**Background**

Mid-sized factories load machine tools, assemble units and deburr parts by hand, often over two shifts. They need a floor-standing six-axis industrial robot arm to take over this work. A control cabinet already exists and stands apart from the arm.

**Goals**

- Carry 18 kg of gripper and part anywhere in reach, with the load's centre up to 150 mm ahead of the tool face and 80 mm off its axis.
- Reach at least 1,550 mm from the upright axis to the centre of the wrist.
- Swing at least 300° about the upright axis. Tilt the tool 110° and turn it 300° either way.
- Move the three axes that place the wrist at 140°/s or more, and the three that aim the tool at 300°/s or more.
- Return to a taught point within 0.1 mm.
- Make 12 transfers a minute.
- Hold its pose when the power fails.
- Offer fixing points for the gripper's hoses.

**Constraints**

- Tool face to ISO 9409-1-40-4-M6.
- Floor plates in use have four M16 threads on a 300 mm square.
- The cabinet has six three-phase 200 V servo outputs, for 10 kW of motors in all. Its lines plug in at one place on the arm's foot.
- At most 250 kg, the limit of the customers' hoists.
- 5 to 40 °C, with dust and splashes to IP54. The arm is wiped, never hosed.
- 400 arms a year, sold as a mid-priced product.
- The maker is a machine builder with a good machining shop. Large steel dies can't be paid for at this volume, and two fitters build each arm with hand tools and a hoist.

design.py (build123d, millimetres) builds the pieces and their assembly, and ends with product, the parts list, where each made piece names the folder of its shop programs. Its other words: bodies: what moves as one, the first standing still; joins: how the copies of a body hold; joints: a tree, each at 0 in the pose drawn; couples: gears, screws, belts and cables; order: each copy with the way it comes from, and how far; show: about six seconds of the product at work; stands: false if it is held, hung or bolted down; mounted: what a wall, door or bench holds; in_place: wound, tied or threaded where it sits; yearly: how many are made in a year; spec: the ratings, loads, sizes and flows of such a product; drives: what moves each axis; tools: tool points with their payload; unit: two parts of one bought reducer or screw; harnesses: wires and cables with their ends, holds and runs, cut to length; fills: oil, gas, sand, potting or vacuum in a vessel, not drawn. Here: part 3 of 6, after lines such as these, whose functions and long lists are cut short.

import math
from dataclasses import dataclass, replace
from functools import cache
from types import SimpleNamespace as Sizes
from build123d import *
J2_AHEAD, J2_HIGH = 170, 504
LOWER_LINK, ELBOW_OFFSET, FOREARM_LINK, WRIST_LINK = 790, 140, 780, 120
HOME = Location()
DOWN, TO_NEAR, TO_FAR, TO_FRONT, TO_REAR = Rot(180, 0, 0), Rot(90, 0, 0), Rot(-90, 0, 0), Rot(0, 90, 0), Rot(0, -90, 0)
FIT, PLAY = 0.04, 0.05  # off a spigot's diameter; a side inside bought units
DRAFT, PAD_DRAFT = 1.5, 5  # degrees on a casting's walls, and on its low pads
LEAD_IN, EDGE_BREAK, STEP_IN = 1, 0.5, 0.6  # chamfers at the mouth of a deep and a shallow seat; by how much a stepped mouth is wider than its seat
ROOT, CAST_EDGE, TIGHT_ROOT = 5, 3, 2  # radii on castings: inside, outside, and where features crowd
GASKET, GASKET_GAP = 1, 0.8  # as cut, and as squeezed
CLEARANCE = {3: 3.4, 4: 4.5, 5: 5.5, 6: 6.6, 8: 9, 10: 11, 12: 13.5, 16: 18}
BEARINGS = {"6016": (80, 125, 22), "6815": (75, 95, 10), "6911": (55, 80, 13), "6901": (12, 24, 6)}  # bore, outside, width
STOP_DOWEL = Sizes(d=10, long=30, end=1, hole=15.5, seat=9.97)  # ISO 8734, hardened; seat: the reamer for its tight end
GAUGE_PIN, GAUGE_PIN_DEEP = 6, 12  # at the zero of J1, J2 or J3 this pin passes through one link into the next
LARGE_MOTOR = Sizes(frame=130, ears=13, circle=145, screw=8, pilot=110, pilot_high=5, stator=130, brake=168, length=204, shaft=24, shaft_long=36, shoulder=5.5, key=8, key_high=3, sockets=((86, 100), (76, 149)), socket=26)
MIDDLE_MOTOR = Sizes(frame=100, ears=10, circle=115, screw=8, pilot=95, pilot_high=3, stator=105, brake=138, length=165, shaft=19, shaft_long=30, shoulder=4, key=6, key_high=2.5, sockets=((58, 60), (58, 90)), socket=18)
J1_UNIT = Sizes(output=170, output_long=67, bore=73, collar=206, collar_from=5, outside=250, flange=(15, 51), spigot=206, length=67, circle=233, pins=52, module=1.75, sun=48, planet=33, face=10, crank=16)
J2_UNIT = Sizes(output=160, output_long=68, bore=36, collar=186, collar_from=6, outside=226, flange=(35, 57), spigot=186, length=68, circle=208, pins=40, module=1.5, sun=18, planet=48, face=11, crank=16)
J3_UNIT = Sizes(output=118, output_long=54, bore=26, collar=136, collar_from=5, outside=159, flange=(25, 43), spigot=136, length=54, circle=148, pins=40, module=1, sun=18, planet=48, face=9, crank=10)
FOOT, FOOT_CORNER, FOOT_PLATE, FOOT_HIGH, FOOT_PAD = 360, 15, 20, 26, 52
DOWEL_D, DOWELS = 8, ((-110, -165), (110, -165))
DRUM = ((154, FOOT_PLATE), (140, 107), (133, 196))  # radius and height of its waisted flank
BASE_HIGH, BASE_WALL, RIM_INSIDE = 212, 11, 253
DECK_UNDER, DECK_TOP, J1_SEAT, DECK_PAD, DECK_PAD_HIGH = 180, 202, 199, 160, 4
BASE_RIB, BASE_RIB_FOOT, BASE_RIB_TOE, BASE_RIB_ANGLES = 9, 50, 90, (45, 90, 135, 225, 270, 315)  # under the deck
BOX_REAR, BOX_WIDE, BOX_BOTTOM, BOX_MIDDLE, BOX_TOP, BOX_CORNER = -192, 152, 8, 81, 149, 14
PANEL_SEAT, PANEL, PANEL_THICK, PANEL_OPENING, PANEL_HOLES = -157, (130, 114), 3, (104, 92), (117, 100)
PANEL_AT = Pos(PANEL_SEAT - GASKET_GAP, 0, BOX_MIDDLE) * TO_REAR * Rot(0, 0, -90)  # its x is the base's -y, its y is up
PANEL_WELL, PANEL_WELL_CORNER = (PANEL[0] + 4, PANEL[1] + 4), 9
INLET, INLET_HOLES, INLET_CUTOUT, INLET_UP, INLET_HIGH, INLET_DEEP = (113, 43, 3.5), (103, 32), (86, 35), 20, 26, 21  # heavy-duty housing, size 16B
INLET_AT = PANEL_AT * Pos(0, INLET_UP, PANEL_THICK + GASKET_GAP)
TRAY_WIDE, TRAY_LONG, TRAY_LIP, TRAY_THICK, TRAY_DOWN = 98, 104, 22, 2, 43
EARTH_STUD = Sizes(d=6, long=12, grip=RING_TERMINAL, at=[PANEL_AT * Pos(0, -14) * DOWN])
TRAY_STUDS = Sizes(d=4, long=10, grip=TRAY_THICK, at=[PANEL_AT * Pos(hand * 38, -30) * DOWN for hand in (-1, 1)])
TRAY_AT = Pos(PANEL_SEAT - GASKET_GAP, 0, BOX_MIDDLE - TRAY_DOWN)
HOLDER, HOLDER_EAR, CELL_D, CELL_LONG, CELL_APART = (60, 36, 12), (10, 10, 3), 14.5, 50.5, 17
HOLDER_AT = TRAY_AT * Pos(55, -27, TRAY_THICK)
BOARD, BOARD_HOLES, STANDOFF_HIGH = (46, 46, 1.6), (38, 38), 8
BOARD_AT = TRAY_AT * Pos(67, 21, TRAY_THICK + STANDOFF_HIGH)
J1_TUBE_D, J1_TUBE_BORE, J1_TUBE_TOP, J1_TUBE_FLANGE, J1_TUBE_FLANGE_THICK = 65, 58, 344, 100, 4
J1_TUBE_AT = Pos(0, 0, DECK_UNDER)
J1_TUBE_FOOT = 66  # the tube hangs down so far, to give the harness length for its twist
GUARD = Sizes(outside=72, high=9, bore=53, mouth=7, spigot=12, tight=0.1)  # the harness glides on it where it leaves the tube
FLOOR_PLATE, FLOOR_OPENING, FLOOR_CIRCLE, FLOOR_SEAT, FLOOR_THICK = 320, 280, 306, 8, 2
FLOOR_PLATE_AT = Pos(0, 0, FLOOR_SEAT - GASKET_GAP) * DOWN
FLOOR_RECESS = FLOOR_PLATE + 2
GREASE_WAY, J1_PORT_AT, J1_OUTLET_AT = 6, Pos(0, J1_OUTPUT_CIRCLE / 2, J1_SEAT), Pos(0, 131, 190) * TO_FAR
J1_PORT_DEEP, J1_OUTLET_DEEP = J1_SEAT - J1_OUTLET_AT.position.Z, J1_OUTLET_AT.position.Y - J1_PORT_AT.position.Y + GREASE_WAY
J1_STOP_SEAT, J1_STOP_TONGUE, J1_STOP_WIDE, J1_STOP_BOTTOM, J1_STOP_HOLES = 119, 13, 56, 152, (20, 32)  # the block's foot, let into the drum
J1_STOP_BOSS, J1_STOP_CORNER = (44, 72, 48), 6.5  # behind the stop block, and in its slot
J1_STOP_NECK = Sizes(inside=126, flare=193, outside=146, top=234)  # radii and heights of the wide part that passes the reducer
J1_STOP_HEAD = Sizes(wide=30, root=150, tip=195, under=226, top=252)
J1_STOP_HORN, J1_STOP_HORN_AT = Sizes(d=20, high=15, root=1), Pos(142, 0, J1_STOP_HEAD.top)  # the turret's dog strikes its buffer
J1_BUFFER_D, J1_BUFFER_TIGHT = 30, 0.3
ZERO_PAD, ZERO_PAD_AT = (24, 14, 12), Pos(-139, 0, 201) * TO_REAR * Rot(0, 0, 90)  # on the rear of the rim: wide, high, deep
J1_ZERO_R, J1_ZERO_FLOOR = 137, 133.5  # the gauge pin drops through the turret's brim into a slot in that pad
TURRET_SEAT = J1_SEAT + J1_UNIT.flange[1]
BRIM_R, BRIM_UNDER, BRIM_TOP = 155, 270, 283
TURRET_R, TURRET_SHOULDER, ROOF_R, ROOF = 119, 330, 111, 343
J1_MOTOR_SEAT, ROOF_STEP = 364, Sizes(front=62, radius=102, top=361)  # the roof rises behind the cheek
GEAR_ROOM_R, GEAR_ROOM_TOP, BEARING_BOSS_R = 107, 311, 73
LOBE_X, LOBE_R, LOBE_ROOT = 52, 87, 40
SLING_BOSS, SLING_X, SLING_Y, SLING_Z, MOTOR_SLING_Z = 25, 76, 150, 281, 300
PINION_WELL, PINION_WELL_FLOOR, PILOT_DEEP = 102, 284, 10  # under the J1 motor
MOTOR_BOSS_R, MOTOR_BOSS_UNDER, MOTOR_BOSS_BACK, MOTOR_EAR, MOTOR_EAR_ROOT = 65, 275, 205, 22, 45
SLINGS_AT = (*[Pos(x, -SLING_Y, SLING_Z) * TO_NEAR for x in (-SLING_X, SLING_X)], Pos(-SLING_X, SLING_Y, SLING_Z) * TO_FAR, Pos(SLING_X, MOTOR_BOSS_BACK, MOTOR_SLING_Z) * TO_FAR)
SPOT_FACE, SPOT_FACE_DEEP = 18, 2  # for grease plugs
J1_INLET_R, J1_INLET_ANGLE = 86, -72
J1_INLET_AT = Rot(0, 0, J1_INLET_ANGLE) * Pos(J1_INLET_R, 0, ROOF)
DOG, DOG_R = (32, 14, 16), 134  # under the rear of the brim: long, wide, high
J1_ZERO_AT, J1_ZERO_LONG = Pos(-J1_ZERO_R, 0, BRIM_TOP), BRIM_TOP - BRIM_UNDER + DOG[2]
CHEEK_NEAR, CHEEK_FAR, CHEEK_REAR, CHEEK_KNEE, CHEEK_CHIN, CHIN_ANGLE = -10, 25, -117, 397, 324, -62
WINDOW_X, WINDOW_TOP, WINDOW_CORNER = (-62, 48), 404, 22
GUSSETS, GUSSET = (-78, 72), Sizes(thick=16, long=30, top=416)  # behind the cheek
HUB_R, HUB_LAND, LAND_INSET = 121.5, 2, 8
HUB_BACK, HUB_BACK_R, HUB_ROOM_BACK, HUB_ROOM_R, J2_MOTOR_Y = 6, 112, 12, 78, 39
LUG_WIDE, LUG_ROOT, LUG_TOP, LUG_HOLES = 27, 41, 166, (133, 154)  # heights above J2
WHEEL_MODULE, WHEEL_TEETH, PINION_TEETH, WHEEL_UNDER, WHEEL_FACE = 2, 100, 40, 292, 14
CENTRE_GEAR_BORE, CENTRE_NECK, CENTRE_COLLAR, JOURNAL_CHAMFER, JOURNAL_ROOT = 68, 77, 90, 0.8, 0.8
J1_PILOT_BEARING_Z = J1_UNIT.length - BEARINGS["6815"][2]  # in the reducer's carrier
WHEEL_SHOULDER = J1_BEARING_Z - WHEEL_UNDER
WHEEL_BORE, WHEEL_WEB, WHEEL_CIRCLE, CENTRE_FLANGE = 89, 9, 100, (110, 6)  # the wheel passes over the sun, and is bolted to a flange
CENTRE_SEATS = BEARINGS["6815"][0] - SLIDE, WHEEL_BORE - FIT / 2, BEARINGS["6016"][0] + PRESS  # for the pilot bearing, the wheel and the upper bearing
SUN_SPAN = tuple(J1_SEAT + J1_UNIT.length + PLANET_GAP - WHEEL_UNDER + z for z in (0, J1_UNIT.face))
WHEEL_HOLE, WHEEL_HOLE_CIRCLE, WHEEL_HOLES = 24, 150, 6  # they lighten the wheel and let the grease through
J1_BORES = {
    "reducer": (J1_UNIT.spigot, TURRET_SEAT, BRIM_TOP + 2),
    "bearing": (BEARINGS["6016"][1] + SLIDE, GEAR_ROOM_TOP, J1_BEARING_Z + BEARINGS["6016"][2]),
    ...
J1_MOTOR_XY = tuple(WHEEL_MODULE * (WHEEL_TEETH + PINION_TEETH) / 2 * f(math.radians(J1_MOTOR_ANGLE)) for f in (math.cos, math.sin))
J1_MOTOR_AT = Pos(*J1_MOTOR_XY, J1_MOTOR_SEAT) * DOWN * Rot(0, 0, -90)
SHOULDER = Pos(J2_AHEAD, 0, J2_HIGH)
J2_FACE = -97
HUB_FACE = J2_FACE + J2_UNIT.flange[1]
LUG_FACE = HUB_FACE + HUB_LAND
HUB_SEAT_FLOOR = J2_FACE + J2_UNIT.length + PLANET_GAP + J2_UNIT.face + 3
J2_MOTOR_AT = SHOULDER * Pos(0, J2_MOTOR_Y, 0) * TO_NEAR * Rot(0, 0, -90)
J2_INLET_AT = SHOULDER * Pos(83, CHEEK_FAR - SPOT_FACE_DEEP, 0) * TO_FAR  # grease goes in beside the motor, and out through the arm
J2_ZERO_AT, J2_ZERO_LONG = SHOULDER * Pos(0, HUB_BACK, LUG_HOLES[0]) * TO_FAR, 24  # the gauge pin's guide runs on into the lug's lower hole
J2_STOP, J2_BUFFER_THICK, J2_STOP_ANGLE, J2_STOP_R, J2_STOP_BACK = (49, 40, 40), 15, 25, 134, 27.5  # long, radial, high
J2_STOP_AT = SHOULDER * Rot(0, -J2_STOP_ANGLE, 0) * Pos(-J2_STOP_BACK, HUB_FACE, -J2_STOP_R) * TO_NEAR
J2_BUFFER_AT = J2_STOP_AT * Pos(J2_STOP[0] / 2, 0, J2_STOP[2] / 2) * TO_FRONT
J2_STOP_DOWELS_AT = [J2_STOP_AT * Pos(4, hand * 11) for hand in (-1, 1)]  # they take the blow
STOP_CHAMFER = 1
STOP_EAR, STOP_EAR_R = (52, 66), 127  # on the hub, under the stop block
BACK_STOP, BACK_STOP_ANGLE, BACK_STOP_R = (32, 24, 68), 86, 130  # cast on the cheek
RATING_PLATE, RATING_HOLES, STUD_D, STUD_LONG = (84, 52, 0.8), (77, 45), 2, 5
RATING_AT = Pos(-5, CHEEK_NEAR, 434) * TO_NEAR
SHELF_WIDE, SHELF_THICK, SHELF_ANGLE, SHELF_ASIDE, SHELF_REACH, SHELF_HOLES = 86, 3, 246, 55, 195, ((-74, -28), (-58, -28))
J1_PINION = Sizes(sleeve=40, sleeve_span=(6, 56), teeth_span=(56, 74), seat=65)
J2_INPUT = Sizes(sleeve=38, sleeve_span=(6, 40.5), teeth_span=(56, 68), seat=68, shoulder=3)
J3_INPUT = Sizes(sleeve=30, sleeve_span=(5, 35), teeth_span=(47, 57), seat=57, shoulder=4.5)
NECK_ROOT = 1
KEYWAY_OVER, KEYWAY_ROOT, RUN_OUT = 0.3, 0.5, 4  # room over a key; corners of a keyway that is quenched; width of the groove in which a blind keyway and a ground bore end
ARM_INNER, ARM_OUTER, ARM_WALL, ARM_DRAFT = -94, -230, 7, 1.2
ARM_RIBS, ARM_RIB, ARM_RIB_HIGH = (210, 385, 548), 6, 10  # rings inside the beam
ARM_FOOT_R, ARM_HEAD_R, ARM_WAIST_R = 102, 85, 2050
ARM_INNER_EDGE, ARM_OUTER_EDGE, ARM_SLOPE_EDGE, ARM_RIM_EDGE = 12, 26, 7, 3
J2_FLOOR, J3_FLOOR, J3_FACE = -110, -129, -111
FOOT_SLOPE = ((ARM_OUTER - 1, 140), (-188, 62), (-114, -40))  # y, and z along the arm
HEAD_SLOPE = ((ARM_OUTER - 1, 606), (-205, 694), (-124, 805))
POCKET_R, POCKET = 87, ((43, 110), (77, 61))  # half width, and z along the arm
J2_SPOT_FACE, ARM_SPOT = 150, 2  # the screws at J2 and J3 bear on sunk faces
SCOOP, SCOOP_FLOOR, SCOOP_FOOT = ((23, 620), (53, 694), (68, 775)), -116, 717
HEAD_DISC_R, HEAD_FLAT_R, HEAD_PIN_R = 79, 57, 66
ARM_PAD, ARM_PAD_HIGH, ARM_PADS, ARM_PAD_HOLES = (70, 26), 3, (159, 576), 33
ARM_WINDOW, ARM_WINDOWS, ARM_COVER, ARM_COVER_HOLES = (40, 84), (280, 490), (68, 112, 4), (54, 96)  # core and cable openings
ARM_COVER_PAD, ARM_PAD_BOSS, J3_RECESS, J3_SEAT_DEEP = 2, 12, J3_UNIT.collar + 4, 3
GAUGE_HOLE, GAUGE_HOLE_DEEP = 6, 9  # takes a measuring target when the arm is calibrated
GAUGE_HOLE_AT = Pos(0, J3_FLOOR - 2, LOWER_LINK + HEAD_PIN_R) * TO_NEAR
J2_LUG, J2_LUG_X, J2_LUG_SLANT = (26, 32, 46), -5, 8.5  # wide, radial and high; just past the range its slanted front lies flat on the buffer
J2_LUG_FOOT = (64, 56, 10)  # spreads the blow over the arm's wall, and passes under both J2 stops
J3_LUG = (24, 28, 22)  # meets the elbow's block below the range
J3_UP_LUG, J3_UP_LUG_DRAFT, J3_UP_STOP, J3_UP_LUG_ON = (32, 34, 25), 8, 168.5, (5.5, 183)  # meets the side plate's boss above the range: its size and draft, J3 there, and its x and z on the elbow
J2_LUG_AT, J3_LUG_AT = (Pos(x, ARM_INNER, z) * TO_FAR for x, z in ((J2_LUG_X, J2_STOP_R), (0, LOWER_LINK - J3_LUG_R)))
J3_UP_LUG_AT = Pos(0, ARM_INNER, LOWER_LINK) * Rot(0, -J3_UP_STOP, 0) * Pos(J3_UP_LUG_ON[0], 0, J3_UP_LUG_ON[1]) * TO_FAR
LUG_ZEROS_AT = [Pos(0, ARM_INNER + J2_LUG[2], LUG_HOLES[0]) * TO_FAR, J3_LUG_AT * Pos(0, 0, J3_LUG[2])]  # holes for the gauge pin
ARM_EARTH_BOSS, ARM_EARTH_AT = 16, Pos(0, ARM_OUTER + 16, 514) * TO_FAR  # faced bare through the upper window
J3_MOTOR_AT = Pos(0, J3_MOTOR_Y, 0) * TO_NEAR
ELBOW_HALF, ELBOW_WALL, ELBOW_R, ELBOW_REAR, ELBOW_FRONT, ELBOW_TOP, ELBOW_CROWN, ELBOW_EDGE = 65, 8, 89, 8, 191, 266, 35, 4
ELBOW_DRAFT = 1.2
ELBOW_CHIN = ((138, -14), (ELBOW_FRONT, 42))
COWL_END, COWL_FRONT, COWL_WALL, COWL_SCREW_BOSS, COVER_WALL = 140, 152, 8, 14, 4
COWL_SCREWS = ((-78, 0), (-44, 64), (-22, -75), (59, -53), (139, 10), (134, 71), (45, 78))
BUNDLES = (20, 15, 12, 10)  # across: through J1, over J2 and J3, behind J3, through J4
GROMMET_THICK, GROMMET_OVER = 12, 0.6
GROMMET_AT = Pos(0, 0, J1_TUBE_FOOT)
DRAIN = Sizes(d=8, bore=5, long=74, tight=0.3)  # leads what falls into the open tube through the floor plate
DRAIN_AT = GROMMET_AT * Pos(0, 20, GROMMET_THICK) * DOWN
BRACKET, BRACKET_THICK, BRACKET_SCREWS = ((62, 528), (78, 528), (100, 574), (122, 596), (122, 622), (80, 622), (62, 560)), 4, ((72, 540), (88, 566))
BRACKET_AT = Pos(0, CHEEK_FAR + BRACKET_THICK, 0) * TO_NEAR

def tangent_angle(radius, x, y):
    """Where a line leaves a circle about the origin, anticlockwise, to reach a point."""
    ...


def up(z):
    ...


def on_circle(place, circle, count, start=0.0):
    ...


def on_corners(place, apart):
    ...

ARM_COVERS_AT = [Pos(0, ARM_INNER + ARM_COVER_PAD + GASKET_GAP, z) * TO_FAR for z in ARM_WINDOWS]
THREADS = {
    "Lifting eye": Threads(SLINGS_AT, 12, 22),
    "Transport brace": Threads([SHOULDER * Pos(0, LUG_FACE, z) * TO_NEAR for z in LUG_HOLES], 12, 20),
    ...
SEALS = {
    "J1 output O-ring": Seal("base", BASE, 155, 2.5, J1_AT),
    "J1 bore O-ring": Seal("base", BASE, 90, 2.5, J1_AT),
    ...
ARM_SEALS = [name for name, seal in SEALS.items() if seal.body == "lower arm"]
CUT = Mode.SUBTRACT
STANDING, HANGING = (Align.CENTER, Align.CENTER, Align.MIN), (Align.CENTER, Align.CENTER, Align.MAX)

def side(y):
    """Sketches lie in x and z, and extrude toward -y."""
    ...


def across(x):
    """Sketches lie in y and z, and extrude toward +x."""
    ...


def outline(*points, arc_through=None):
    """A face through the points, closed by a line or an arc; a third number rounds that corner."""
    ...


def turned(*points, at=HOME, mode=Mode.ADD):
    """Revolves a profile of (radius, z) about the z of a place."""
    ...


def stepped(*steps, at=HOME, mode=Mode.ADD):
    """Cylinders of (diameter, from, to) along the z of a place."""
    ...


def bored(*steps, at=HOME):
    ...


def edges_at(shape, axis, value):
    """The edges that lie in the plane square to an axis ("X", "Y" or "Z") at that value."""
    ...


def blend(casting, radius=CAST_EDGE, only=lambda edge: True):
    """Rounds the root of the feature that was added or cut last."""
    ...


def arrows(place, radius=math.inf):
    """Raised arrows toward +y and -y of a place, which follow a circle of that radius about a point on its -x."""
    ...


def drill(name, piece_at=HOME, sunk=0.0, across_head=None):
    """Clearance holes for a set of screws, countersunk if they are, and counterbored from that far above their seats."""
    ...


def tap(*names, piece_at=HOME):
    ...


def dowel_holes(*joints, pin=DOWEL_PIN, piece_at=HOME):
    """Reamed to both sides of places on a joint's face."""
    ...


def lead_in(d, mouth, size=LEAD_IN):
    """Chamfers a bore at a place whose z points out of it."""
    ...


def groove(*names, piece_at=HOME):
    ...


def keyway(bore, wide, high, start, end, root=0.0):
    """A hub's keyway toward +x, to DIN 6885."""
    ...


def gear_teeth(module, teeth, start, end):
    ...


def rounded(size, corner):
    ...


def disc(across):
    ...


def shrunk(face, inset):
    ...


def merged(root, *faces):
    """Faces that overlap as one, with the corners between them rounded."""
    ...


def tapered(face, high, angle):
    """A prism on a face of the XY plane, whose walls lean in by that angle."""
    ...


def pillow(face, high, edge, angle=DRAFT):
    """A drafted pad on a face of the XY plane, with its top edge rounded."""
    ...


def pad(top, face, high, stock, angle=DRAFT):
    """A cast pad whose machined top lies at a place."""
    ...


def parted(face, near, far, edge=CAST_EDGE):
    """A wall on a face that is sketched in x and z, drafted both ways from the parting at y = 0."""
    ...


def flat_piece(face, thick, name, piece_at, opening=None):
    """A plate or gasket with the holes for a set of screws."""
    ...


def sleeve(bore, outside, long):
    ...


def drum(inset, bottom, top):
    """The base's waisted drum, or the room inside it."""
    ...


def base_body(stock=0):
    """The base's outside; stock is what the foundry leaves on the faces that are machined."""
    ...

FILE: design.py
def base_room(stock=0):
    """The cored room for the harness, between the deck's ribs and the stop block's boss, and its way out through the box."""
    ceiling, panel_face, well = DECK_UNDER + DECK_PAD_HIGH, PANEL_AT * up(stock - GASKET_GAP), PANEL_SEAT - BOX_REAR
    with BuildPart() as rib:
        extrude(Plane.XZ * outline((BASE_RIB_TOE, ceiling + 1), (DRUM[0][0], ceiling + 1), (DRUM[0][0], BASE_RIB_FOOT), (DRUM[0][0] - BASE_WALL, BASE_RIB_FOOT)), BASE_RIB / 2, both=True)
        fillet(rib.edges().sort_by(SortBy.LENGTH)[-2:], CAST_EDGE)
    with BuildPart() as room:
        add(drum(BASE_WALL, -stock, ceiling))
        with Locations(*[Rot(0, 0, angle) for angle in BASE_RIB_ANGLES]):
            add(rib.part, mode=CUT)
        blend(room)
        turned((0, DECK_UNDER - stock), (DECK_PAD / 2 - stock, DECK_UNDER - stock), (DECK_PAD / 2 + DECK_PAD_HIGH + 1, ceiling + 1), (0, ceiling + 1), mode=CUT)
        blend(room)
        add(Pos(J1_STOP_SEAT, 0, ceiling + 1) * DOWN * pillow(rounded(J1_STOP_BOSS, 6), J1_STOP_BOSS[2] + 1, CAST_EDGE), mode=CUT)
        blend(room)
        add(panel_face * up(well) * DOWN * pillow(shrunk(rounded(PANEL_WELL, PANEL_WELL_CORNER), stock), well, stock, 0))
        extrude(panel_face * rounded(PANEL_OPENING, 6), -46 - stock)
    return room.part


def j1_stop_slot():
    """The floor of the slot whose flanks take the stop block's blow."""
    long = BASE_HIGH - J1_STOP_BOTTOM + 2 * J1_STOP_CORNER
    return across(J1_STOP_SEAT) * Pos(0, (BASE_HIGH + J1_STOP_BOTTOM) / 2) * rounded((J1_STOP_WIDE, long), J1_STOP_CORNER)


def j1_zero_slot():
    return Plane(Pos(-J1_ZERO_FLOOR, 0, ZERO_PAD_AT.position.Z) * TO_REAR) * rounded((2 * ZERO_PAD[1], GAUGE_PIN), 2.5)


def make_base():
    with BuildPart() as base:
        add(base_body())
        add(base_room(), mode=CUT)
        bored((RIM_INSIDE, DECK_TOP, BASE_HIGH), (J1_UNIT.output, J1_SEAT, DECK_TOP), (J1_TUBE_D, DECK_UNDER, J1_SEAT), (FLOOR_RECESS, 0, FLOOR_SEAT))
        lead_in(J1_UNIT.output, up(DECK_TOP), EDGE_BREAK)
        lead_in(J1_TUBE_D, up(DECK_UNDER) * DOWN)
        extrude(j1_stop_slot(), 2 * J1_STOP_TONGUE, mode=CUT)
        extrude(j1_zero_slot(), ZERO_PAD[2], mode=CUT)
        bored((GREASE_WAY, -J1_PORT_DEEP, 0), at=J1_PORT_AT)
        bored((SPOT_FACE, 0, 2 * SPOT_FACE_DEEP), at=J1_OUTLET_AT)
        with Locations(*DOWELS):
            Cylinder(DOWEL_D / 2, FOOT_HIGH, align=STANDING, mode=CUT)
        drill("Anchor screw")
        drill("J1 output screw")
        tap("J1 tube screw", "J1 stop screw", "Panel screw", "Floor screw", "J1 grease outlet", "Base earth screw")
        groove("J1 output O-ring", "J1 bore O-ring", "J1 port O-ring", "J1 tube O-ring")
    return base.part


def make_j1_cable_tube():
    bore, outside, foot, top = J1_TUBE_BORE / 2, (J1_TUBE_D - FIT) / 2, J1_TUBE_FOOT - DECK_UNDER, J1_TUBE_TOP - DECK_UNDER
    with BuildPart() as tube:
        turned((bore, foot + LEAD_IN), (bore + LEAD_IN, foot), (outside, foot), (outside, -J1_TUBE_FLANGE_THICK, 2), (J1_TUBE_FLANGE / 2, -J1_TUBE_FLANGE_THICK), (J1_TUBE_FLANGE / 2, 0),
               (outside, 0), (outside, top - 2), (outside - 0.7, top), (bore + EDGE_BREAK, top), (bore, top - EDGE_BREAK))
        drill("J1 tube screw", J1_TUBE_AT)
    return tube.part


def make_cable_guard():
    bore, spigot, outside = GUARD.bore / 2, (J1_TUBE_BORE + GUARD.tight) / 2, GUARD.outside / 2
    with BuildPart() as guard:
        turned((bore, -GUARD.spigot, 1), (spigot - EDGE_BREAK, -GUARD.spigot), (spigot, LEAD_IN - GUARD.spigot), (spigot, 0), (outside, 0), (outside, GUARD.high, 1), (bore, GUARD.high, GUARD.mouth))
    return guard.part


def make_j1_grommet():
    """It is threaded on when the harness is made up, and seals on the end of its sleeve."""
    with BuildPart() as grommet:
        add(sleeve(BUNDLES[0] - GROMMET_OVER, J1_TUBE_BORE + GROMMET_OVER, GROMMET_THICK))
        bored((DRAIN.d - DRAIN.tight, 0, GROMMET_THICK), at=GROMMET_AT.inverse() * DRAIN_AT)
    return grommet.part


def make_floor_plate():
    with BuildPart() as plate:
        add(flat_piece(disc(FLOOR_PLATE), FLOOR_THICK, "Floor screw", FLOOR_PLATE_AT))
        bored((DRAIN.d - DRAIN.tight, 0, DRAIN.long), at=FLOOR_PLATE_AT.inverse() * DRAIN_AT)
    return plate.part


def make_floor_gasket():
    return flat_piece(disc(FLOOR_PLATE), GASKET, "Floor screw", FLOOR_PLATE_AT, disc(FLOOR_OPENING))


def j1_stop_side(top):
    """The stop block's side view: tongue, neck and head."""
    face, neck, head = J1_STOP_SEAT + J1_STOP_TONGUE, J1_STOP_NECK, J1_STOP_HEAD
    return outline((J1_STOP_SEAT, J1_STOP_BOTTOM), (face, J1_STOP_BOTTOM), (face, neck.flare, 9), (head.root, head.under, 9), (head.tip, head.under, 3), (head.tip, top),
                   (neck.inside, top), (neck.inside, DECK_TOP, 9), (J1_STOP_SEAT, DECK_TOP - 7, 3))


def j1_stop_foot():
    """What of the side view has the full width."""
    rear, low = J1_STOP_SEAT - J1_STOP_CORNER, J1_STOP_BOTTOM - J1_STOP_CORNER
    return outline(*[(x, z, J1_STOP_CORNER) for x, z in ((rear, low), (J1_STOP_NECK.outside, low), (J1_STOP_NECK.outside, J1_STOP_NECK.top), (rear, J1_STOP_NECK.top))])


def make_j1_stop_block():
    with BuildPart() as widths:
        extrude(side(0) * disc(3 * J1_STOP_HEAD.top), J1_STOP_HEAD.wide / 2, both=True)
        extrude(side(0) * j1_stop_foot(), J1_STOP_WIDE, both=True)
        blend(widths, TIGHT_ROOT)
    with BuildPart() as block:
        extrude(side(0) * j1_stop_side(J1_STOP_HEAD.top), J1_STOP_WIDE / 2 - PLAY, both=True)
        add(widths.part, mode=Mode.INTERSECT)
        stepped((J1_STOP_HORN.d, 0, J1_STOP_HORN.high), at=J1_STOP_HORN_AT)
        fillet(edges_at(block, "Z", J1_STOP_HEAD.top).filter_by(GeomType.CIRCLE), J1_STOP_HORN.root)
        drill("J1 stop screw")
    return block.part


def make_j1_buffer():
    bore = J1_STOP_HORN.d - J1_BUFFER_TIGHT
    with BuildPart() as buffer:
        add(sleeve(bore, J1_BUFFER_D, J1_STOP_HORN.high))
        lead_in(bore, DOWN, J1_STOP_HORN.root)
    return buffer.part


def make_connector_panel():
    with BuildPart() as panel:
        add(flat_piece(rounded(PANEL, 6), PANEL_THICK, "Panel screw", PANEL_AT, Pos(0, INLET_UP) * rounded(INLET_CUTOUT, 2)))
        tap("Inlet screw", piece_at=PANEL_AT)
        for studs in (EARTH_STUD, TRAY_STUDS):
            for place in studs.at:
                bored((studs.d, -PANEL_THICK, 0), at=PANEL_AT.inverse() * place)
    return panel.part


def make_panel_gasket():
    return flat_piece(rounded(PANEL, 6), GASKET, "Panel screw", PANEL_AT, rounded(PANEL_OPENING, 6))


def make_inlet():
    with BuildPart() as inlet:
        extrude(rounded(INLET, 4), INLET[2])
        extrude(rounded((INLET_CUTOUT[0] + 7, INLET[1]), 5), INLET_HIGH)
        extrude(rounded((INLET_CUTOUT[0] - 2, INLET_CUTOUT[1] - 1), 2), -INLET_DEEP)
        extrude(up(INLET_HIGH) * rounded(INLET_CUTOUT, 2), -8, mode=CUT)
        drill("Inlet screw", INLET_AT)
    return inlet.part


def make_inlet_gasket():
    return flat_piece(rounded(INLET, 4), GASKET, "Inlet screw", INLET_AT, rounded(INLET_CUTOUT, 2))


def make_battery_tray():
    with BuildPart() as tray:
        with BuildSketch(Plane.XZ):
            add(outline((0, 0, 2 * TRAY_THICK), (TRAY_LONG, 0), (TRAY_LONG, TRAY_THICK), (TRAY_THICK, TRAY_THICK, TRAY_THICK), (TRAY_THICK, TRAY_LIP), (0, TRAY_LIP)))
        extrude(amount=TRAY_WIDE / 2, both=True)
        for place in TRAY_STUDS.at:
            bored((CLEARANCE[TRAY_STUDS.d], 0, TRAY_THICK), at=TRAY_AT.inverse() * place)
        tap("Holder screw", "Board screw", "Tray tie bar", piece_at=TRAY_AT)
    return tray.part


CELLS_AT = [Pos(-CELL_LONG / 2, y, 2 + CELL_D / 2) * TO_FRONT for y in (-CELL_APART / 2, CELL_APART / 2)]


def make_cell_holder():
    with BuildPart() as holder:
        Box(*HOLDER, align=STANDING)
        Box(HOLDER[0] + 2 * HOLDER_EAR[0], *HOLDER_EAR[1:], align=STANDING)
        for place in CELLS_AT:
            bored((CELL_D + 0.3, 0, CELL_LONG), at=place)
        drill("Holder screw", HOLDER_AT)
    return holder.part


def make_cell():
    with BuildPart() as cell:
        stepped((CELL_D, 0, CELL_LONG))
    return cell.part


def make_battery_board():
    return flat_piece(rounded(BOARD, 2), BOARD[2], "Board screw", BOARD_AT)


def make_board_spacer():
    return sleeve(3.2, 6, STANDOFF_HIGH)


# ---------------------------------------------------------------- turret
def turret_cheek():
    """The upright wall that runs round the back of the shoulder's hub, with the window over the cable tube."""
    foot, leave = BRIM_TOP - 6, tangent_angle(HUB_BACK_R, CHEEK_REAR - J2_AHEAD, CHEEK_KNEE - J2_HIGH)
    chin, front, brow = ((J2_AHEAD + x, J2_HIGH + z) for x, z in (polar(HUB_BACK_R, angle) for angle in (CHIN_ANGLE, 0, leave)))
    window = (WINDOW_X[0], foot), (WINDOW_X[0], WINDOW_TOP, WINDOW_CORNER), (WINDOW_X[1], WINDOW_TOP, WINDOW_CORNER), (WINDOW_X[1], foot)
    corners = brow, (CHEEK_REAR, CHEEK_KNEE, 30), (CHEEK_REAR, foot), *window, (ROOF_R, foot), (ROOF_R, CHEEK_CHIN), (J2_AHEAD, CHEEK_CHIN, 12), (*chin, 20)
    return parted(outline(*corners, arc_through=front), CHEEK_NEAR, CHEEK_FAR)


def hub_outline(inset, *more):
    """The shoulder's hub with the ear for the stop block."""
    ear = Pos(-J2_STOP_BACK, -STOP_EAR_R) * rounded([size - 2 * inset for size in STOP_EAR], 10 - inset)
    return merged(ROOT + inset, Rot(0, 0, J2_STOP_ANGLE) * ear, Rot(0, 0, 90) * disc(2 * (HUB_R - inset)), *more)


def turret_upright(stock):
    """The cheek and the shoulder's hub, with the lug for the transport brace, the reducer's land, the motor's pad, the back stop and two gussets."""
    lug = outline((-LUG_ROOT / 2, HUB_R - 10), (LUG_ROOT / 2, HUB_R - 10), (LUG_WIDE / 2, LUG_TOP, 6), (-LUG_WIDE / 2, LUG_TOP, 6))
    with BuildPart() as gusset:
        extrude(Plane.YZ * outline((-8, TURRET_SHOULDER - 4), (GUSSET.long + 4, TURRET_SHOULDER - 4, 6), (4, GUSSET.top, 6), (-8, GUSSET.top + 10)), GUSSET.thick / 2, both=True)
        fillet(gusset.edges().filter_by(lambda edge: abs(edge.center().X) > 1 and edge.center().Y > -7), CAST_EDGE)
    with BuildPart() as upright:
        add(SHOULDER * parted(hub_outline(0, lug), LUG_FACE, HUB_BACK))
        pad(SEALS["J2 case O-ring"].seat, hub_outline(LAND_INSET), HUB_LAND + 1, stock, PAD_DRAFT)
        blend(upright, TIGHT_ROOT)
        add(turret_cheek())
        blend(upright)
        pad(J2_MOTOR_AT * DOWN, rounded((LARGE_MOTOR.frame + 6, LARGE_MOTOR.frame + 6), 14), J2_MOTOR_Y, stock)
        blend(upright)
        add(SHOULDER * Rot(0, -BACK_STOP_ANGLE, 0) * Pos(0, CHEEK_NEAR + 1, BACK_STOP_R) * TO_NEAR * pillow(rounded(BACK_STOP, 6), BACK_STOP[2], 2))
        blend(upright, TIGHT_ROOT)
        add([Pos(x, CHEEK_FAR, 0) * gusset.part for x in GUSSETS])
        blend(upright)
    return upright.part


def sling_bosses(stock):
    extrude([place * up(stock) * rounded((SLING_BOSS, SLING_BOSS), CAST_EDGE) for place in SLINGS_AT], -SLING_Y / 2 - stock)


def roof_step():
    with BuildSketch() as step:
        Circle(ROOF_STEP.radius)
        with Locations((0, ROOF_STEP.front)):
            Rectangle(2 * ROOF_R, ROOF_R, align=(Align.CENTER, Align.MIN), mode=Mode.INTERSECT)
        fillet(step.vertices(), 8)
    return step.face()


TURRET_THREADS = ("J1 case screw", "J1 motor screw", "J1 grease inlet", "Shelf screw", "J1 range stop", "J2 case screw", "J2 stop screw", "Transport brace",
                  "Lifting eye", "J2 motor screw", "Bracket screw", "Tie bar", "J1 clamp screw", "J2 grease inlet")

def turret_body(stock=0):
    """The turret's outside; stock is what the foundry leaves on the faces that are machined."""
    collar, seat, motor_seat = J1_UNIT.outside / 2, TURRET_SEAT - stock, J1_MOTOR_SEAT + stock
    wall = merged(LOBE_ROOT, disc(2 * TURRET_R + 2), Pos(LOBE_X, 0) * Rot(0, 0, 180) * disc(2 * LOBE_R + 2))
    motor_boss = merged(MOTOR_EAR_ROOT, Rot(0, 0, 45) * disc(2 * MOTOR_BOSS_R), *[ear * disc(MOTOR_EAR) for ear in on_circle(HOME, LARGE_MOTOR.circle, 4, 45)])
    with BuildPart() as body:
        # Gear case: collar and brim, the wall with its lobe under the shoulder, the roof and its step
        turned((0, seat), (collar, seat), (collar, BRIM_UNDER - CAST_EDGE), (collar + CAST_EDGE, BRIM_UNDER), (BRIM_R, BRIM_UNDER, 2), (BRIM_R, BRIM_TOP, CAST_EDGE), (0, BRIM_TOP))
        for face, foot, top, edge, root in ((wall, BRIM_TOP, TURRET_SHOULDER, CAST_EDGE, ROOT), (disc(2 * ROOF_R + 1), TURRET_SHOULDER, ROOF, ROOT, CAST_EDGE), (roof_step(), ROOF, ROOF_STEP.top, ROOT, CAST_EDGE)):
            add(up(foot - 1) * pillow(face, top - foot + 1, edge))
            blend(body, root)
        # The J1 motor's boss, with an ear for each screw
        add(Pos(*J1_MOTOR_XY, motor_seat) * DOWN * pillow(motor_boss, motor_seat - MOTOR_BOSS_UNDER, 8, 0))
        blend(body, TIGHT_ROOT)
        # Lifting bosses, the dog for the J1 stop, and the upright
        sling_bosses(stock)
        blend(body, TIGHT_ROOT)
        add([Pos(-DOG_R, 0, BRIM_UNDER + 1) * DOWN * pillow(rounded(DOG, CAST_EDGE), DOG[2] + 1, 2), turret_upright(stock)])
        blend(body, TIGHT_ROOT)
        arrows(J1_INLET_AT, J1_INLET_R)
    return body.part


def gear_room(stock=0):
    """The cored room round the centre gear, with the well for the J1 pinion."""
    neck, wall, boss, haunch = J1_UNIT.spigot / 2 - stock, ROOF_R - 11, BEARING_BOSS_R + 1, TURRET_SHOULDER - ROOT
    with BuildPart() as room:
        turned((0, TURRET_SEAT - stock), (neck, TURRET_SEAT - stock), (neck, BRIM_TOP - 2 - stock), (GEAR_ROOM_R, BRIM_TOP + 2), (GEAR_ROOM_R, GEAR_ROOM_TOP), (wall, haunch),
               (wall - ROOT, TURRET_SHOULDER), (boss + ROOT, TURRET_SHOULDER), (boss, haunch), (BEARING_BOSS_R, GEAR_ROOM_TOP), (0, GEAR_ROOM_TOP))
        turned((0, PINION_WELL_FLOOR), (PINION_WELL / 2, PINION_WELL_FLOOR, CAST_EDGE), (PINION_WELL / 2, J1_MOTOR_SEAT + stock), (0, J1_MOTOR_SEAT + stock), at=Pos(*J1_MOTOR_XY))
    return room.part


def hub_room(stock=0):
    """The cored room between the J2 reducer and its motor."""
    wide, near, far = J2_UNIT.spigot / 2 - 4, HUB_FACE - stock, J2_MOTOR_Y + stock
    with BuildPart() as room:
        turned((0, near), (wide, near), (wide, HUB_ROOM_BACK + HUB_ROOM_R - wide), (HUB_ROOM_R, HUB_ROOM_BACK), (PINION_WELL / 2, HUB_ROOM_BACK), (PINION_WELL / 2, far), (0, far), at=SHOULDER * TO_FAR)
    return room.part


def j1_bore_steps():
    """Radius and height of each corner of the bores on J1, with a lead-in at each mouth."""
    return [corner for d, mouth, floor in J1_BORES.values() for corner in ((d / 2 + LEAD_IN, mouth), (d / 2, mouth + LEAD_IN), (d / 2, floor))]


def make_turret():
    with BuildPart() as turret:
        add(turret_body())
        add([gear_room(), hub_room()], mode=CUT)
        turned((0, TURRET_SEAT), *j1_bore_steps(), (0, ROOF), mode=CUT)
        bored((J2_UNIT.spigot, HUB_FACE, HUB_SEAT_FLOOR), at=SHOULDER * TO_FAR)
        lead_in(J2_UNIT.spigot, SEALS["J2 case O-ring"].seat, EDGE_BREAK)
        for motor in (J1_MOTOR_AT, J2_MOTOR_AT):
            bored((LARGE_MOTOR.pilot, 0, PILOT_DEEP), at=motor)
            lead_in(LARGE_MOTOR.pilot, motor * DOWN)
        groove("J1 case O-ring", "J1 motor O-ring", "J2 case O-ring", "J2 motor O-ring")
        with Locations(*on_corners(RATING_AT, RATING_HOLES)):
            Cylinder(STUD_D / 2, STUD_LONG + 2, align=HANGING, mode=CUT)
        with Locations(*THREADS["J1 range stop"].mouths):  # their drill grazes the lobe's root
            Cylinder(THREADS["J1 range stop"].d / 2, ROOT, align=STANDING, mode=CUT)
        bored((SPOT_FACE, 0, SPOT_FACE_DEEP), at=J2_INLET_AT)
        bored((GAUGE_PIN, -J1_ZERO_LONG, 0), at=J1_ZERO_AT)
        bored((GAUGE_PIN, -J2_ZERO_LONG, 0), at=J2_ZERO_AT)
        for place in J2_STOP_DOWELS_AT:
            bored((STOP_DOWEL.seat, -STOP_DOWEL.hole, 0), at=place)
        tap(*TURRET_THREADS)
    return turret.part


WHEEL_HOLES_AT = on_circle(DOWN, WHEEL_HOLE_CIRCLE, WHEEL_HOLES, 180 / WHEEL_HOLES)


def relief(d, shoulder, radius):
    """The round groove above a shoulder in which the grinding wheel runs out."""
    turned((d / 2 - radius, shoulder, radius), (d / 2 + radius, shoulder), (d / 2 + radius, shoulder + 3 * radius), (d / 2 - radius, shoulder + 3 * radius, radius), mode=CUT)


def make_centre_gear():
    """A hollow sun for the reducer's planets that carries the J1 wheel; each end runs in a ball bearing. z = 0 is the wheel's underside."""
    journal, spigot, seat, bore, neck, flange, collar = (d / 2 for d in (*CENTRE_SEATS, CENTRE_GEAR_BORE, CENTRE_NECK, CENTRE_FLANGE[0], CENTRE_COLLAR))
    foot, flange_top, top = J1_SEAT + J1_PILOT_BEARING_Z - WHEEL_UNDER, WHEEL_WEB + CENTRE_FLANGE[1], WHEEL_SHOULDER + BEARINGS["6016"][2]
    (low, high), sun = SUN_SPAN, neck + 1.1 * NECK_ROOT
    with BuildPart() as gear:
        turned((bore, foot), (journal - JOURNAL_CHAMFER, foot), (journal, foot + JOURNAL_CHAMFER), (journal, low, JOURNAL_ROOT), (sun, low), (sun, high), (neck, high, NECK_ROOT), (neck, 0, NECK_ROOT),
               (spigot - JOURNAL_CHAMFER, 0), (spigot, JOURNAL_CHAMFER), (spigot, WHEEL_WEB, JOURNAL_ROOT), (flange, WHEEL_WEB), (flange, flange_top), (collar, flange_top, JOURNAL_ROOT),
               (collar, WHEEL_SHOULDER), (seat, WHEEL_SHOULDER), (seat, top - JOURNAL_CHAMFER), (seat - JOURNAL_CHAMFER, top), (bore, top))
        relief(2 * seat, WHEEL_SHOULDER, NECK_ROOT)
        gear_teeth(J1_UNIT.module, J1_UNIT.sun, *SUN_SPAN)
        bored((CENTRE_GEAR_BORE, foot, top))
        tap("J1 wheel screw")
    return gear.part


def make_j1_wheel():
    bore, recess = WHEEL_BORE / 2, CENTRE_FLANGE[0] / 2 + NECK_ROOT
    with BuildPart() as wheel:
        gear_teeth(WHEEL_MODULE, WHEEL_TEETH, 0, WHEEL_FACE)
        turned((0, 0), (bore, 0), (bore, WHEEL_WEB - LEAD_IN), (bore + LEAD_IN, WHEEL_WEB), (recess, WHEEL_WEB, NECK_ROOT), (recess, WHEEL_FACE), (0, WHEEL_FACE), mode=CUT)
        drill("J1 wheel screw")
        with Locations(*WHEEL_HOLES_AT):
            Cylinder(WHEEL_HOLE / 2, WHEEL_FACE, align=HANGING, mode=CUT)
    return wheel.part


def neck_across(module, teeth):
    return math.floor(module * (teeth - 2.5) - 2 * NECK_ROOT)


def run_out_across(motor):
    return math.ceil(math.hypot(motor.shaft + 2 * (motor.key_high + KEYWAY_OVER), motor.key))


def input_gear(sizes, motor, module, teeth, screw, motor_at):
    """Keyed on the motor's shaft, and drawn against its end by one screw."""
    start = sizes.sleeve_span[0]
    with BuildPart() as gear:
        stepped((sizes.sleeve, *sizes.sleeve_span))
        chamfer(edges_at(gear, "Z", start), 1)
        if sizes.teeth_span[0] > sizes.sleeve_span[1]:  # the hob runs out over this shoulder and neck
            chamfer(edges_at(gear, "Z", sizes.sleeve_span[1]), sizes.shoulder)
            neck, low, high = neck_across(module, teeth) / 2, sizes.sleeve_span[1], sizes.teeth_span[0]
            turned((0, low - 1), (neck + NECK_ROOT + 0.1, low - 1), (neck + NECK_ROOT + 0.1, low), (neck, low, NECK_ROOT), (neck, high, NECK_ROOT), (neck + NECK_ROOT + 0.1, high), (neck + NECK_ROOT + 0.1, high + 1), (0, high + 1))
        gear_teeth(module, teeth, *sizes.teeth_span)
        if sizes.teeth_span[0] == sizes.sleeve_span[1]:
            fillet(edges_at(gear, "Z", sizes.teeth_span[0]).filter_by(lambda edge: edge.is_closed), NECK_ROOT)
        bored((motor.shaft, start, motor.shaft_long), (run_out_across(motor), motor.shaft_long - RUN_OUT, motor.shaft_long))
        lead_in(motor.shaft, up(start) * DOWN)
        keyway(motor.shaft, motor.key, motor.key_high, start, motor.shaft_long, KEYWAY_ROOT)
        drill(screw, motor_at, sunk=sizes.teeth_span[1] - sizes.seat)
    return gear.part


def make_j1_pinion():
    return input_gear(J1_PINION, LARGE_MOTOR, WHEEL_MODULE, PINION_TEETH, "J1 pinion screw", J1_MOTOR_AT)


def make_j2_input_gear():
    return input_gear(J2_INPUT, LARGE_MOTOR, J2_UNIT.module, J2_UNIT.sun, "J2 gear screw", J2_MOTOR_AT)


def make_j3_input_gear():
    return input_gear(J3_INPUT, MIDDLE_MOTOR, J3_UNIT.module, J3_UNIT.sun, "J3 gear screw", J3_MOTOR_AT)


def make_j2_stop_block():
    with BuildPart() as block:
        extrude(rounded(J2_STOP, 3), J2_STOP[2])
        chamfer(edges_at(block, "Z", J2_STOP[2]), STOP_CHAMFER)
        drill("J2 stop screw", J2_STOP_AT, sunk=J2_STOP[2])
        tap("J2 buffer screw", piece_at=J2_STOP_AT)
        dowel_holes(*J2_STOP_DOWELS_AT, pin=STOP_DOWEL, piece_at=J2_STOP_AT)
    return block.part


def make_j2_buffer():
    with BuildPart() as buffer:
        add(pillow(rounded((J2_STOP[2] - 2, J2_STOP[1] - 2), 4), J2_BUFFER_THICK, 2))
        drill("J2 buffer screw", J2_BUFFER_AT, sunk=J2_BUFFER_THICK)
    return buffer.part


def make_cable_shelf():
    """A tongue that runs out at a slant from the foot of the cheek, and bears a tool's hose pack."""
    with BuildSketch() as plan:
        with Locations(Rot(0, 0, SHELF_ANGLE) * Pos(SHELF_REACH / 2, -SHELF_ASIDE)):
            RectangleRounded(SHELF_REACH, SHELF_WIDE, 4)
        with Locations((0, CHEEK_NEAR - 2)):
            Rectangle(2 * SHELF_REACH, SHELF_REACH, align=(Align.CENTER, Align.MIN), mode=CUT)
        Circle(J1_TUBE_D / 2 + 10, mode=CUT)
    return flat_piece(plan.face(), SHELF_THICK, "Shelf screw", up(ROOF))


def make_cable_bracket():
    with BuildPart() as bracket:
        extrude(outline(*[(*corner, 6) for corner in BRACKET]), BRACKET_THICK)
        drill("Bracket screw", BRACKET_AT)
        drill("Tie bar", BRACKET_AT)
        tap("J2 clamp screw", piece_at=BRACKET_AT)
    return bracket.part


def make_rating_plate():
    with BuildPart() as plate:
        with BuildSketch():
            RectangleRounded(*RATING_PLATE[:2], 2)
            with GridLocations(*RATING_HOLES, 2, 2):
                Circle(1.1, mode=CUT)
        extrude(amount=RATING_PLATE[2])
    return plate.part


# ---------------------------------------------------------------- lower arm
def arm_outline(inset):
    """Two round ends, joined by the hollow arcs of the waist."""
    to_foot, to_head = ARM_WAIST_R + ARM_FOOT_R, ARM_WAIST_R + ARM_HEAD_R
    along = (to_foot**2 - to_head**2 + LOWER_LINK**2) / (2 * LOWER_LINK)
    centre, head = Vector(math.sqrt(to_foot**2 - along**2), along), Vector(0, LOWER_LINK)
    low, high = centre.normalized() * (ARM_FOOT_R - inset), head + (centre - head).normalized() * (ARM_HEAD_R - inset)
    waist = centre.X - ARM_WAIST_R - inset
    with BuildSketch() as shape:
        with BuildLine():
            ThreePointArc((-low.X, low.Y), (0, inset - ARM_FOOT_R), low)
            ThreePointArc(low, (waist, along), high)
            ThreePointArc(high, (0, LOWER_LINK + ARM_HEAD_R - inset), (-high.X, high.Y))
            ThreePointArc((-high.X, high.Y), (-waist, along), (-low.X, low.Y))
        make_face()
    return shape.face()


def arm_beam(inset):
    """The beam, drafted from its inner side to its outer, or the room inside it."""
    inner, outer = ARM_INNER - inset, ARM_OUTER + inset
    with BuildPart() as beam:
        extrude(side(inner) * arm_outline(inset), inner - outer, dir=(0, -1, 0), taper=ARM_DRAFT)
        fillet(edges_at(beam, "Y", outer), ARM_OUTER_EDGE - inset)
        fillet(edges_at(beam, "Y", inner), max(ARM_INNER_EDGE - inset, ROOT))
    return beam.part


def through_arm(*points):
    """A profile of (y, z), right across the arm."""
    with BuildPart() as prism:
        extrude(Plane.YZ * outline(*points), 2 * ARM_FOOT_R, both=True)
    return prism.part


def arm_core(stock=0):
    """The room between the shoulder pocket's wall and the ramp of the scoop, less its ribs, the bosses behind the pads and that for the earth screw."""
    start, clear = POCKET[0][1] + ARM_WALL + 2, 2 * ARM_WALL
    with BuildPart() as ribs:
        with Locations(*[(0, ARM_INNER, z) for z in ARM_RIBS]):
            Box(2 * ARM_FOOT_R, ARM_INNER - ARM_OUTER, ARM_RIB, align=(Align.CENTER, Align.MAX, Align.CENTER))
        add(arm_beam(ARM_WALL + ARM_RIB_HIGH), mode=CUT)
    with BuildPart() as core:
        add(arm_beam(ARM_WALL))
        add(through_arm((ARM_INNER, start), (ARM_OUTER + ARM_OUTER_EDGE, start, 10), (ARM_OUTER, FOOT_SLOPE[0][1] + clear), (ARM_OUTER, SCOOP[0][1] - 4 - clear), (SCOOP_FLOOR, SCOOP_FOOT - clear, 10), (ARM_INNER, SCOOP_FOOT - clear)), mode=Mode.INTERSECT)
        blend(core)
        add(ribs.part, mode=CUT)
        blend(core)
        for z in ARM_PADS:
            add(Pos(0, ARM_OUTER, z) * TO_FAR * pillow(rounded((ARM_PAD_HOLES + 20, 20), 9), ARM_WALL + ARM_PAD_BOSS, CAST_EDGE), mode=CUT)
            blend(core, TIGHT_ROOT)
        bored((ARM_EARTH_BOSS, ARM_OUTER - ARM_EARTH_AT.position.Y, stock), at=ARM_EARTH_AT)
        blend(core, TIGHT_ROOT)
    return core.part


def arm_pocket():
    (top_x, top_z), (knee_x, knee_z) = POCKET
    x, z = polar(POCKET_R, tangent_angle(POCKET_R, knee_x, knee_z))
    plan = outline((x, z), (knee_x, knee_z, 10), (top_x, top_z, 10), (-top_x, top_z, 10), (-knee_x, knee_z, 10), (-x, z), arc_through=(0, -POCKET_R))
    with BuildPart() as pocket:
        add(side(J2_FLOOR - ARM_SPOT) * tapered(plan, J2_FLOOR - ARM_OUTER, -ARM_DRAFT))
        fillet(edges_at(pocket, "Y", J2_FLOOR - ARM_SPOT), ROOT)
    return pocket.part


def arm_scoop():
    start, end = SCOOP[0][1] - 4, LOWER_LINK + 10
    right = [(*SCOOP[0], 8), (*SCOOP[1], 40), (*SCOOP[2], 40), (SCOOP[2][0], end)]
    with BuildPart() as scoop:
        add(side(SCOOP_FLOOR + 1) * tapered(outline(*right, *[(-x, *rest) for x, *rest in reversed(right)]), SCOOP_FLOOR + 1 - ARM_OUTER, -ARM_DRAFT))
        add(through_arm((ARM_OUTER + ROOT, start), (SCOOP_FLOOR, SCOOP_FOOT, 8), (SCOOP_FLOOR, end + 10), (ARM_INNER, end + 10), (ARM_INNER, start)), mode=CUT)
        blend(scoop, 4, lambda edge: edge.center().Z < end - 1)
    return scoop.part


def j2_lug():
    """The lug that meets both J2 stops, on its foot."""
    (wide, radial, high), foot = J2_LUG, J2_LUG_FOOT[2]
    x, y, slant = wide / 2, radial / 2, radial / 2 * math.tan(math.radians(J2_LUG_SLANT))
    with BuildPart() as lug:
        add(pillow(rounded(J2_LUG_FOOT, 12), foot, CAST_EDGE, PAD_DRAFT))
        add(pillow(outline((-x, -y, 4), (x + slant, -y, 4), (x - slant, y, 4), (-x, y, 4)), high, 2))
        blend(lug)
    return lug.part


def j3_up_lug():
    """The upper stop of J3, drafted like the boss that it meets. It reaches down into the arm's rounded edge."""
    sunk = ARM_WALL - 1
    return up(-sunk) * pillow(rounded(J3_UP_LUG, 8), J3_UP_LUG[2] + sunk, 2, J3_UP_LUG_DRAFT)


def arm_body(stock=0):
    """The arm's outside: the beam slopes down to a pocket at the shoulder, and to a scoop and a crowned disc at the elbow."""
    beyond, below, above, crown = ARM_OUTER - 10, -ARM_FOOT_R - 10, LOWER_LINK + ARM_HEAD_R + 10, J3_FLOOR - ARM_SPOT
    with BuildPart() as arm:
        add(arm_beam(0))
        for (top, knee, toe), end in ((FOOT_SLOPE, below), (HEAD_SLOPE, above)):
            add(through_arm((beyond, top[1]), top, (*knee, 50), (*toe, 30), (toe[0], end), (beyond, end)), mode=CUT)
            fillet(arm.edges(Select.NEW), ARM_SLOPE_EDGE)
        for hollow in (arm_pocket(), arm_scoop()):
            add(hollow, mode=CUT)
            fillet(arm.edges(Select.NEW).filter_by(lambda edge: edge.center().Z < LOWER_LINK + 9), ARM_RIM_EDGE)
        turned((0, J3_FACE), (HEAD_DISC_R + 0.5, J3_FACE), (HEAD_DISC_R, J3_FLOOR + 1, CAST_EDGE), (HEAD_FLAT_R + 4, crown, 6), (0, crown), at=up(LOWER_LINK) * TO_FAR)
        blend(arm, TIGHT_ROOT)
        for z in ARM_PADS:
            add(side(ARM_OUTER + 4) * Pos(0, z) * pillow(rounded(ARM_PAD, 9), ARM_PAD_HIGH + 4 + stock, 0, PAD_DRAFT))
            blend(arm, TIGHT_ROOT)
        for z in ARM_WINDOWS:
            add(Pos(0, ARM_INNER - 1, z) * TO_FAR * pillow(rounded((ARM_COVER[0] + 4, ARM_COVER[1] + 4), 10), ARM_COVER_PAD + 1 + stock, 0, PAD_DRAFT))
            blend(arm, TIGHT_ROOT)
        # But for its stop lugs the arm is symmetric
        split(bisect_by=Plane.YZ, keep=Keep.BOTTOM)
        mirror(about=Plane.YZ)
        for lug in (J2_LUG_AT * j2_lug(), J3_LUG_AT * pillow(rounded(J3_LUG, 4), J3_LUG[2], 2)):
            add(lug)
            fillet(arm.edges(Select.LAST).group_by(Axis.Y)[0], CAST_EDGE)
        add(J3_UP_LUG_AT * j3_up_lug())
        blend(arm, TIGHT_ROOT)
    return arm.part


def arm_window():
    return rounded(ARM_WINDOW, 16)


def make_lower_arm():
    foot, head = TO_FAR, up(LOWER_LINK) * TO_FAR
    with BuildPart() as arm:
        add(arm_body())
        add(arm_core(), mode=CUT)
        for place in ARM_COVERS_AT:
            extrude(place * arm_window(), -2 * ARM_WALL, mode=CUT)
        bored((J2_UNIT.output, J2_FACE, ARM_INNER), (J2_UNIT.output + STEP_IN, ARM_INNER - EDGE_BREAK, ARM_INNER), (J2_SPOT_FACE, J2_FLOOR - ARM_SPOT, J2_FLOOR), at=foot)
        recess = J3_FACE + J3_SEAT_DEEP
        bored((J3_UNIT.output, J3_FACE, recess), (J3_UNIT.output + STEP_IN, recess - EDGE_BREAK, recess), (J3_RECESS, recess, ARM_INNER), (2 * HEAD_FLAT_R, J3_FLOOR - ARM_SPOT, J3_FLOOR), at=head)
        bored((GAUGE_HOLE, 0, -GAUGE_HOLE_DEEP), at=GAUGE_HOLE_AT)
        for place in LUG_ZEROS_AT:
            bored((GAUGE_PIN, -GAUGE_PIN_DEEP, 0), at=place)
        drill("J2 output screw")
        drill("J3 output screw")
        tap("J2 grease plug", "J3 grease outlet", "Arm cover screw", "Arm earth screw", "Arm pad")
        groove(*ARM_SEALS)
    return arm.part


def make_arm_cover():
    with BuildPart() as cover:
        add(flat_piece(rounded(ARM_COVER, 8), ARM_COVER[2], "Arm cover screw", ARM_COVERS_AT[0]))
        tap("Arm gland")
    return cover.part


def make_arm_gasket():
    return flat_piece(rounded(ARM_COVER, 8), GASKET, "Arm cover screw", ARM_COVERS_AT[0], arm_window())


# ---------------------------------------------------------------- elbow
def round_the_elbow(*points):
    """A face that runs round J3 from the top to the tangent toward the first point, and on through the points."""
    return outline(polar(ELBOW_R, tangent_angle(ELBOW_R, *points[0][:2])), *points, (0, ELBOW_R), arc_through=(-ELBOW_R, 0))


def cowl_root():
    """The cowl round the J3 motor runs on flush with the housing's underside."""
    (x0, z0), (x1, z1) = ELBOW_CHIN
    chin = z0 + (z1 - z0) * (COWL_FRONT - x0) / (x1 - x0)
    return round_the_elbow((x0, z0, 40), (COWL_FRONT, chin, 24), (COWL_FRONT, ELBOW_R, 30))


def cowl_outline(inset=0):
    """Its rim, which the draft leaves smaller."""
    return shrunk(cowl_root(), inset + COWL_END * math.tan(math.radians(ELBOW_DRAFT)))


def cowl_opening():
    """The cowl's mouth, between the bosses for its lid's screws, whose roots are rounded."""
    with BuildSketch() as mouth:
        add(cowl_outline(COWL_WALL))
        with Locations(*COWL_SCREWS):
            Circle(COWL_SCREW_BOSS / 2, mode=CUT)
        offset(amount=-CAST_EDGE)
        offset(amount=CAST_EDGE)
    return mouth.face()


def elbow_outline():
    return round_the_elbow((*ELBOW_CHIN[0], 40), (*ELBOW_CHIN[1], 20), (ELBOW_FRONT, ELBOW_TOP), (ELBOW_REAR, ELBOW_TOP), (ELBOW_REAR, ELBOW_R))
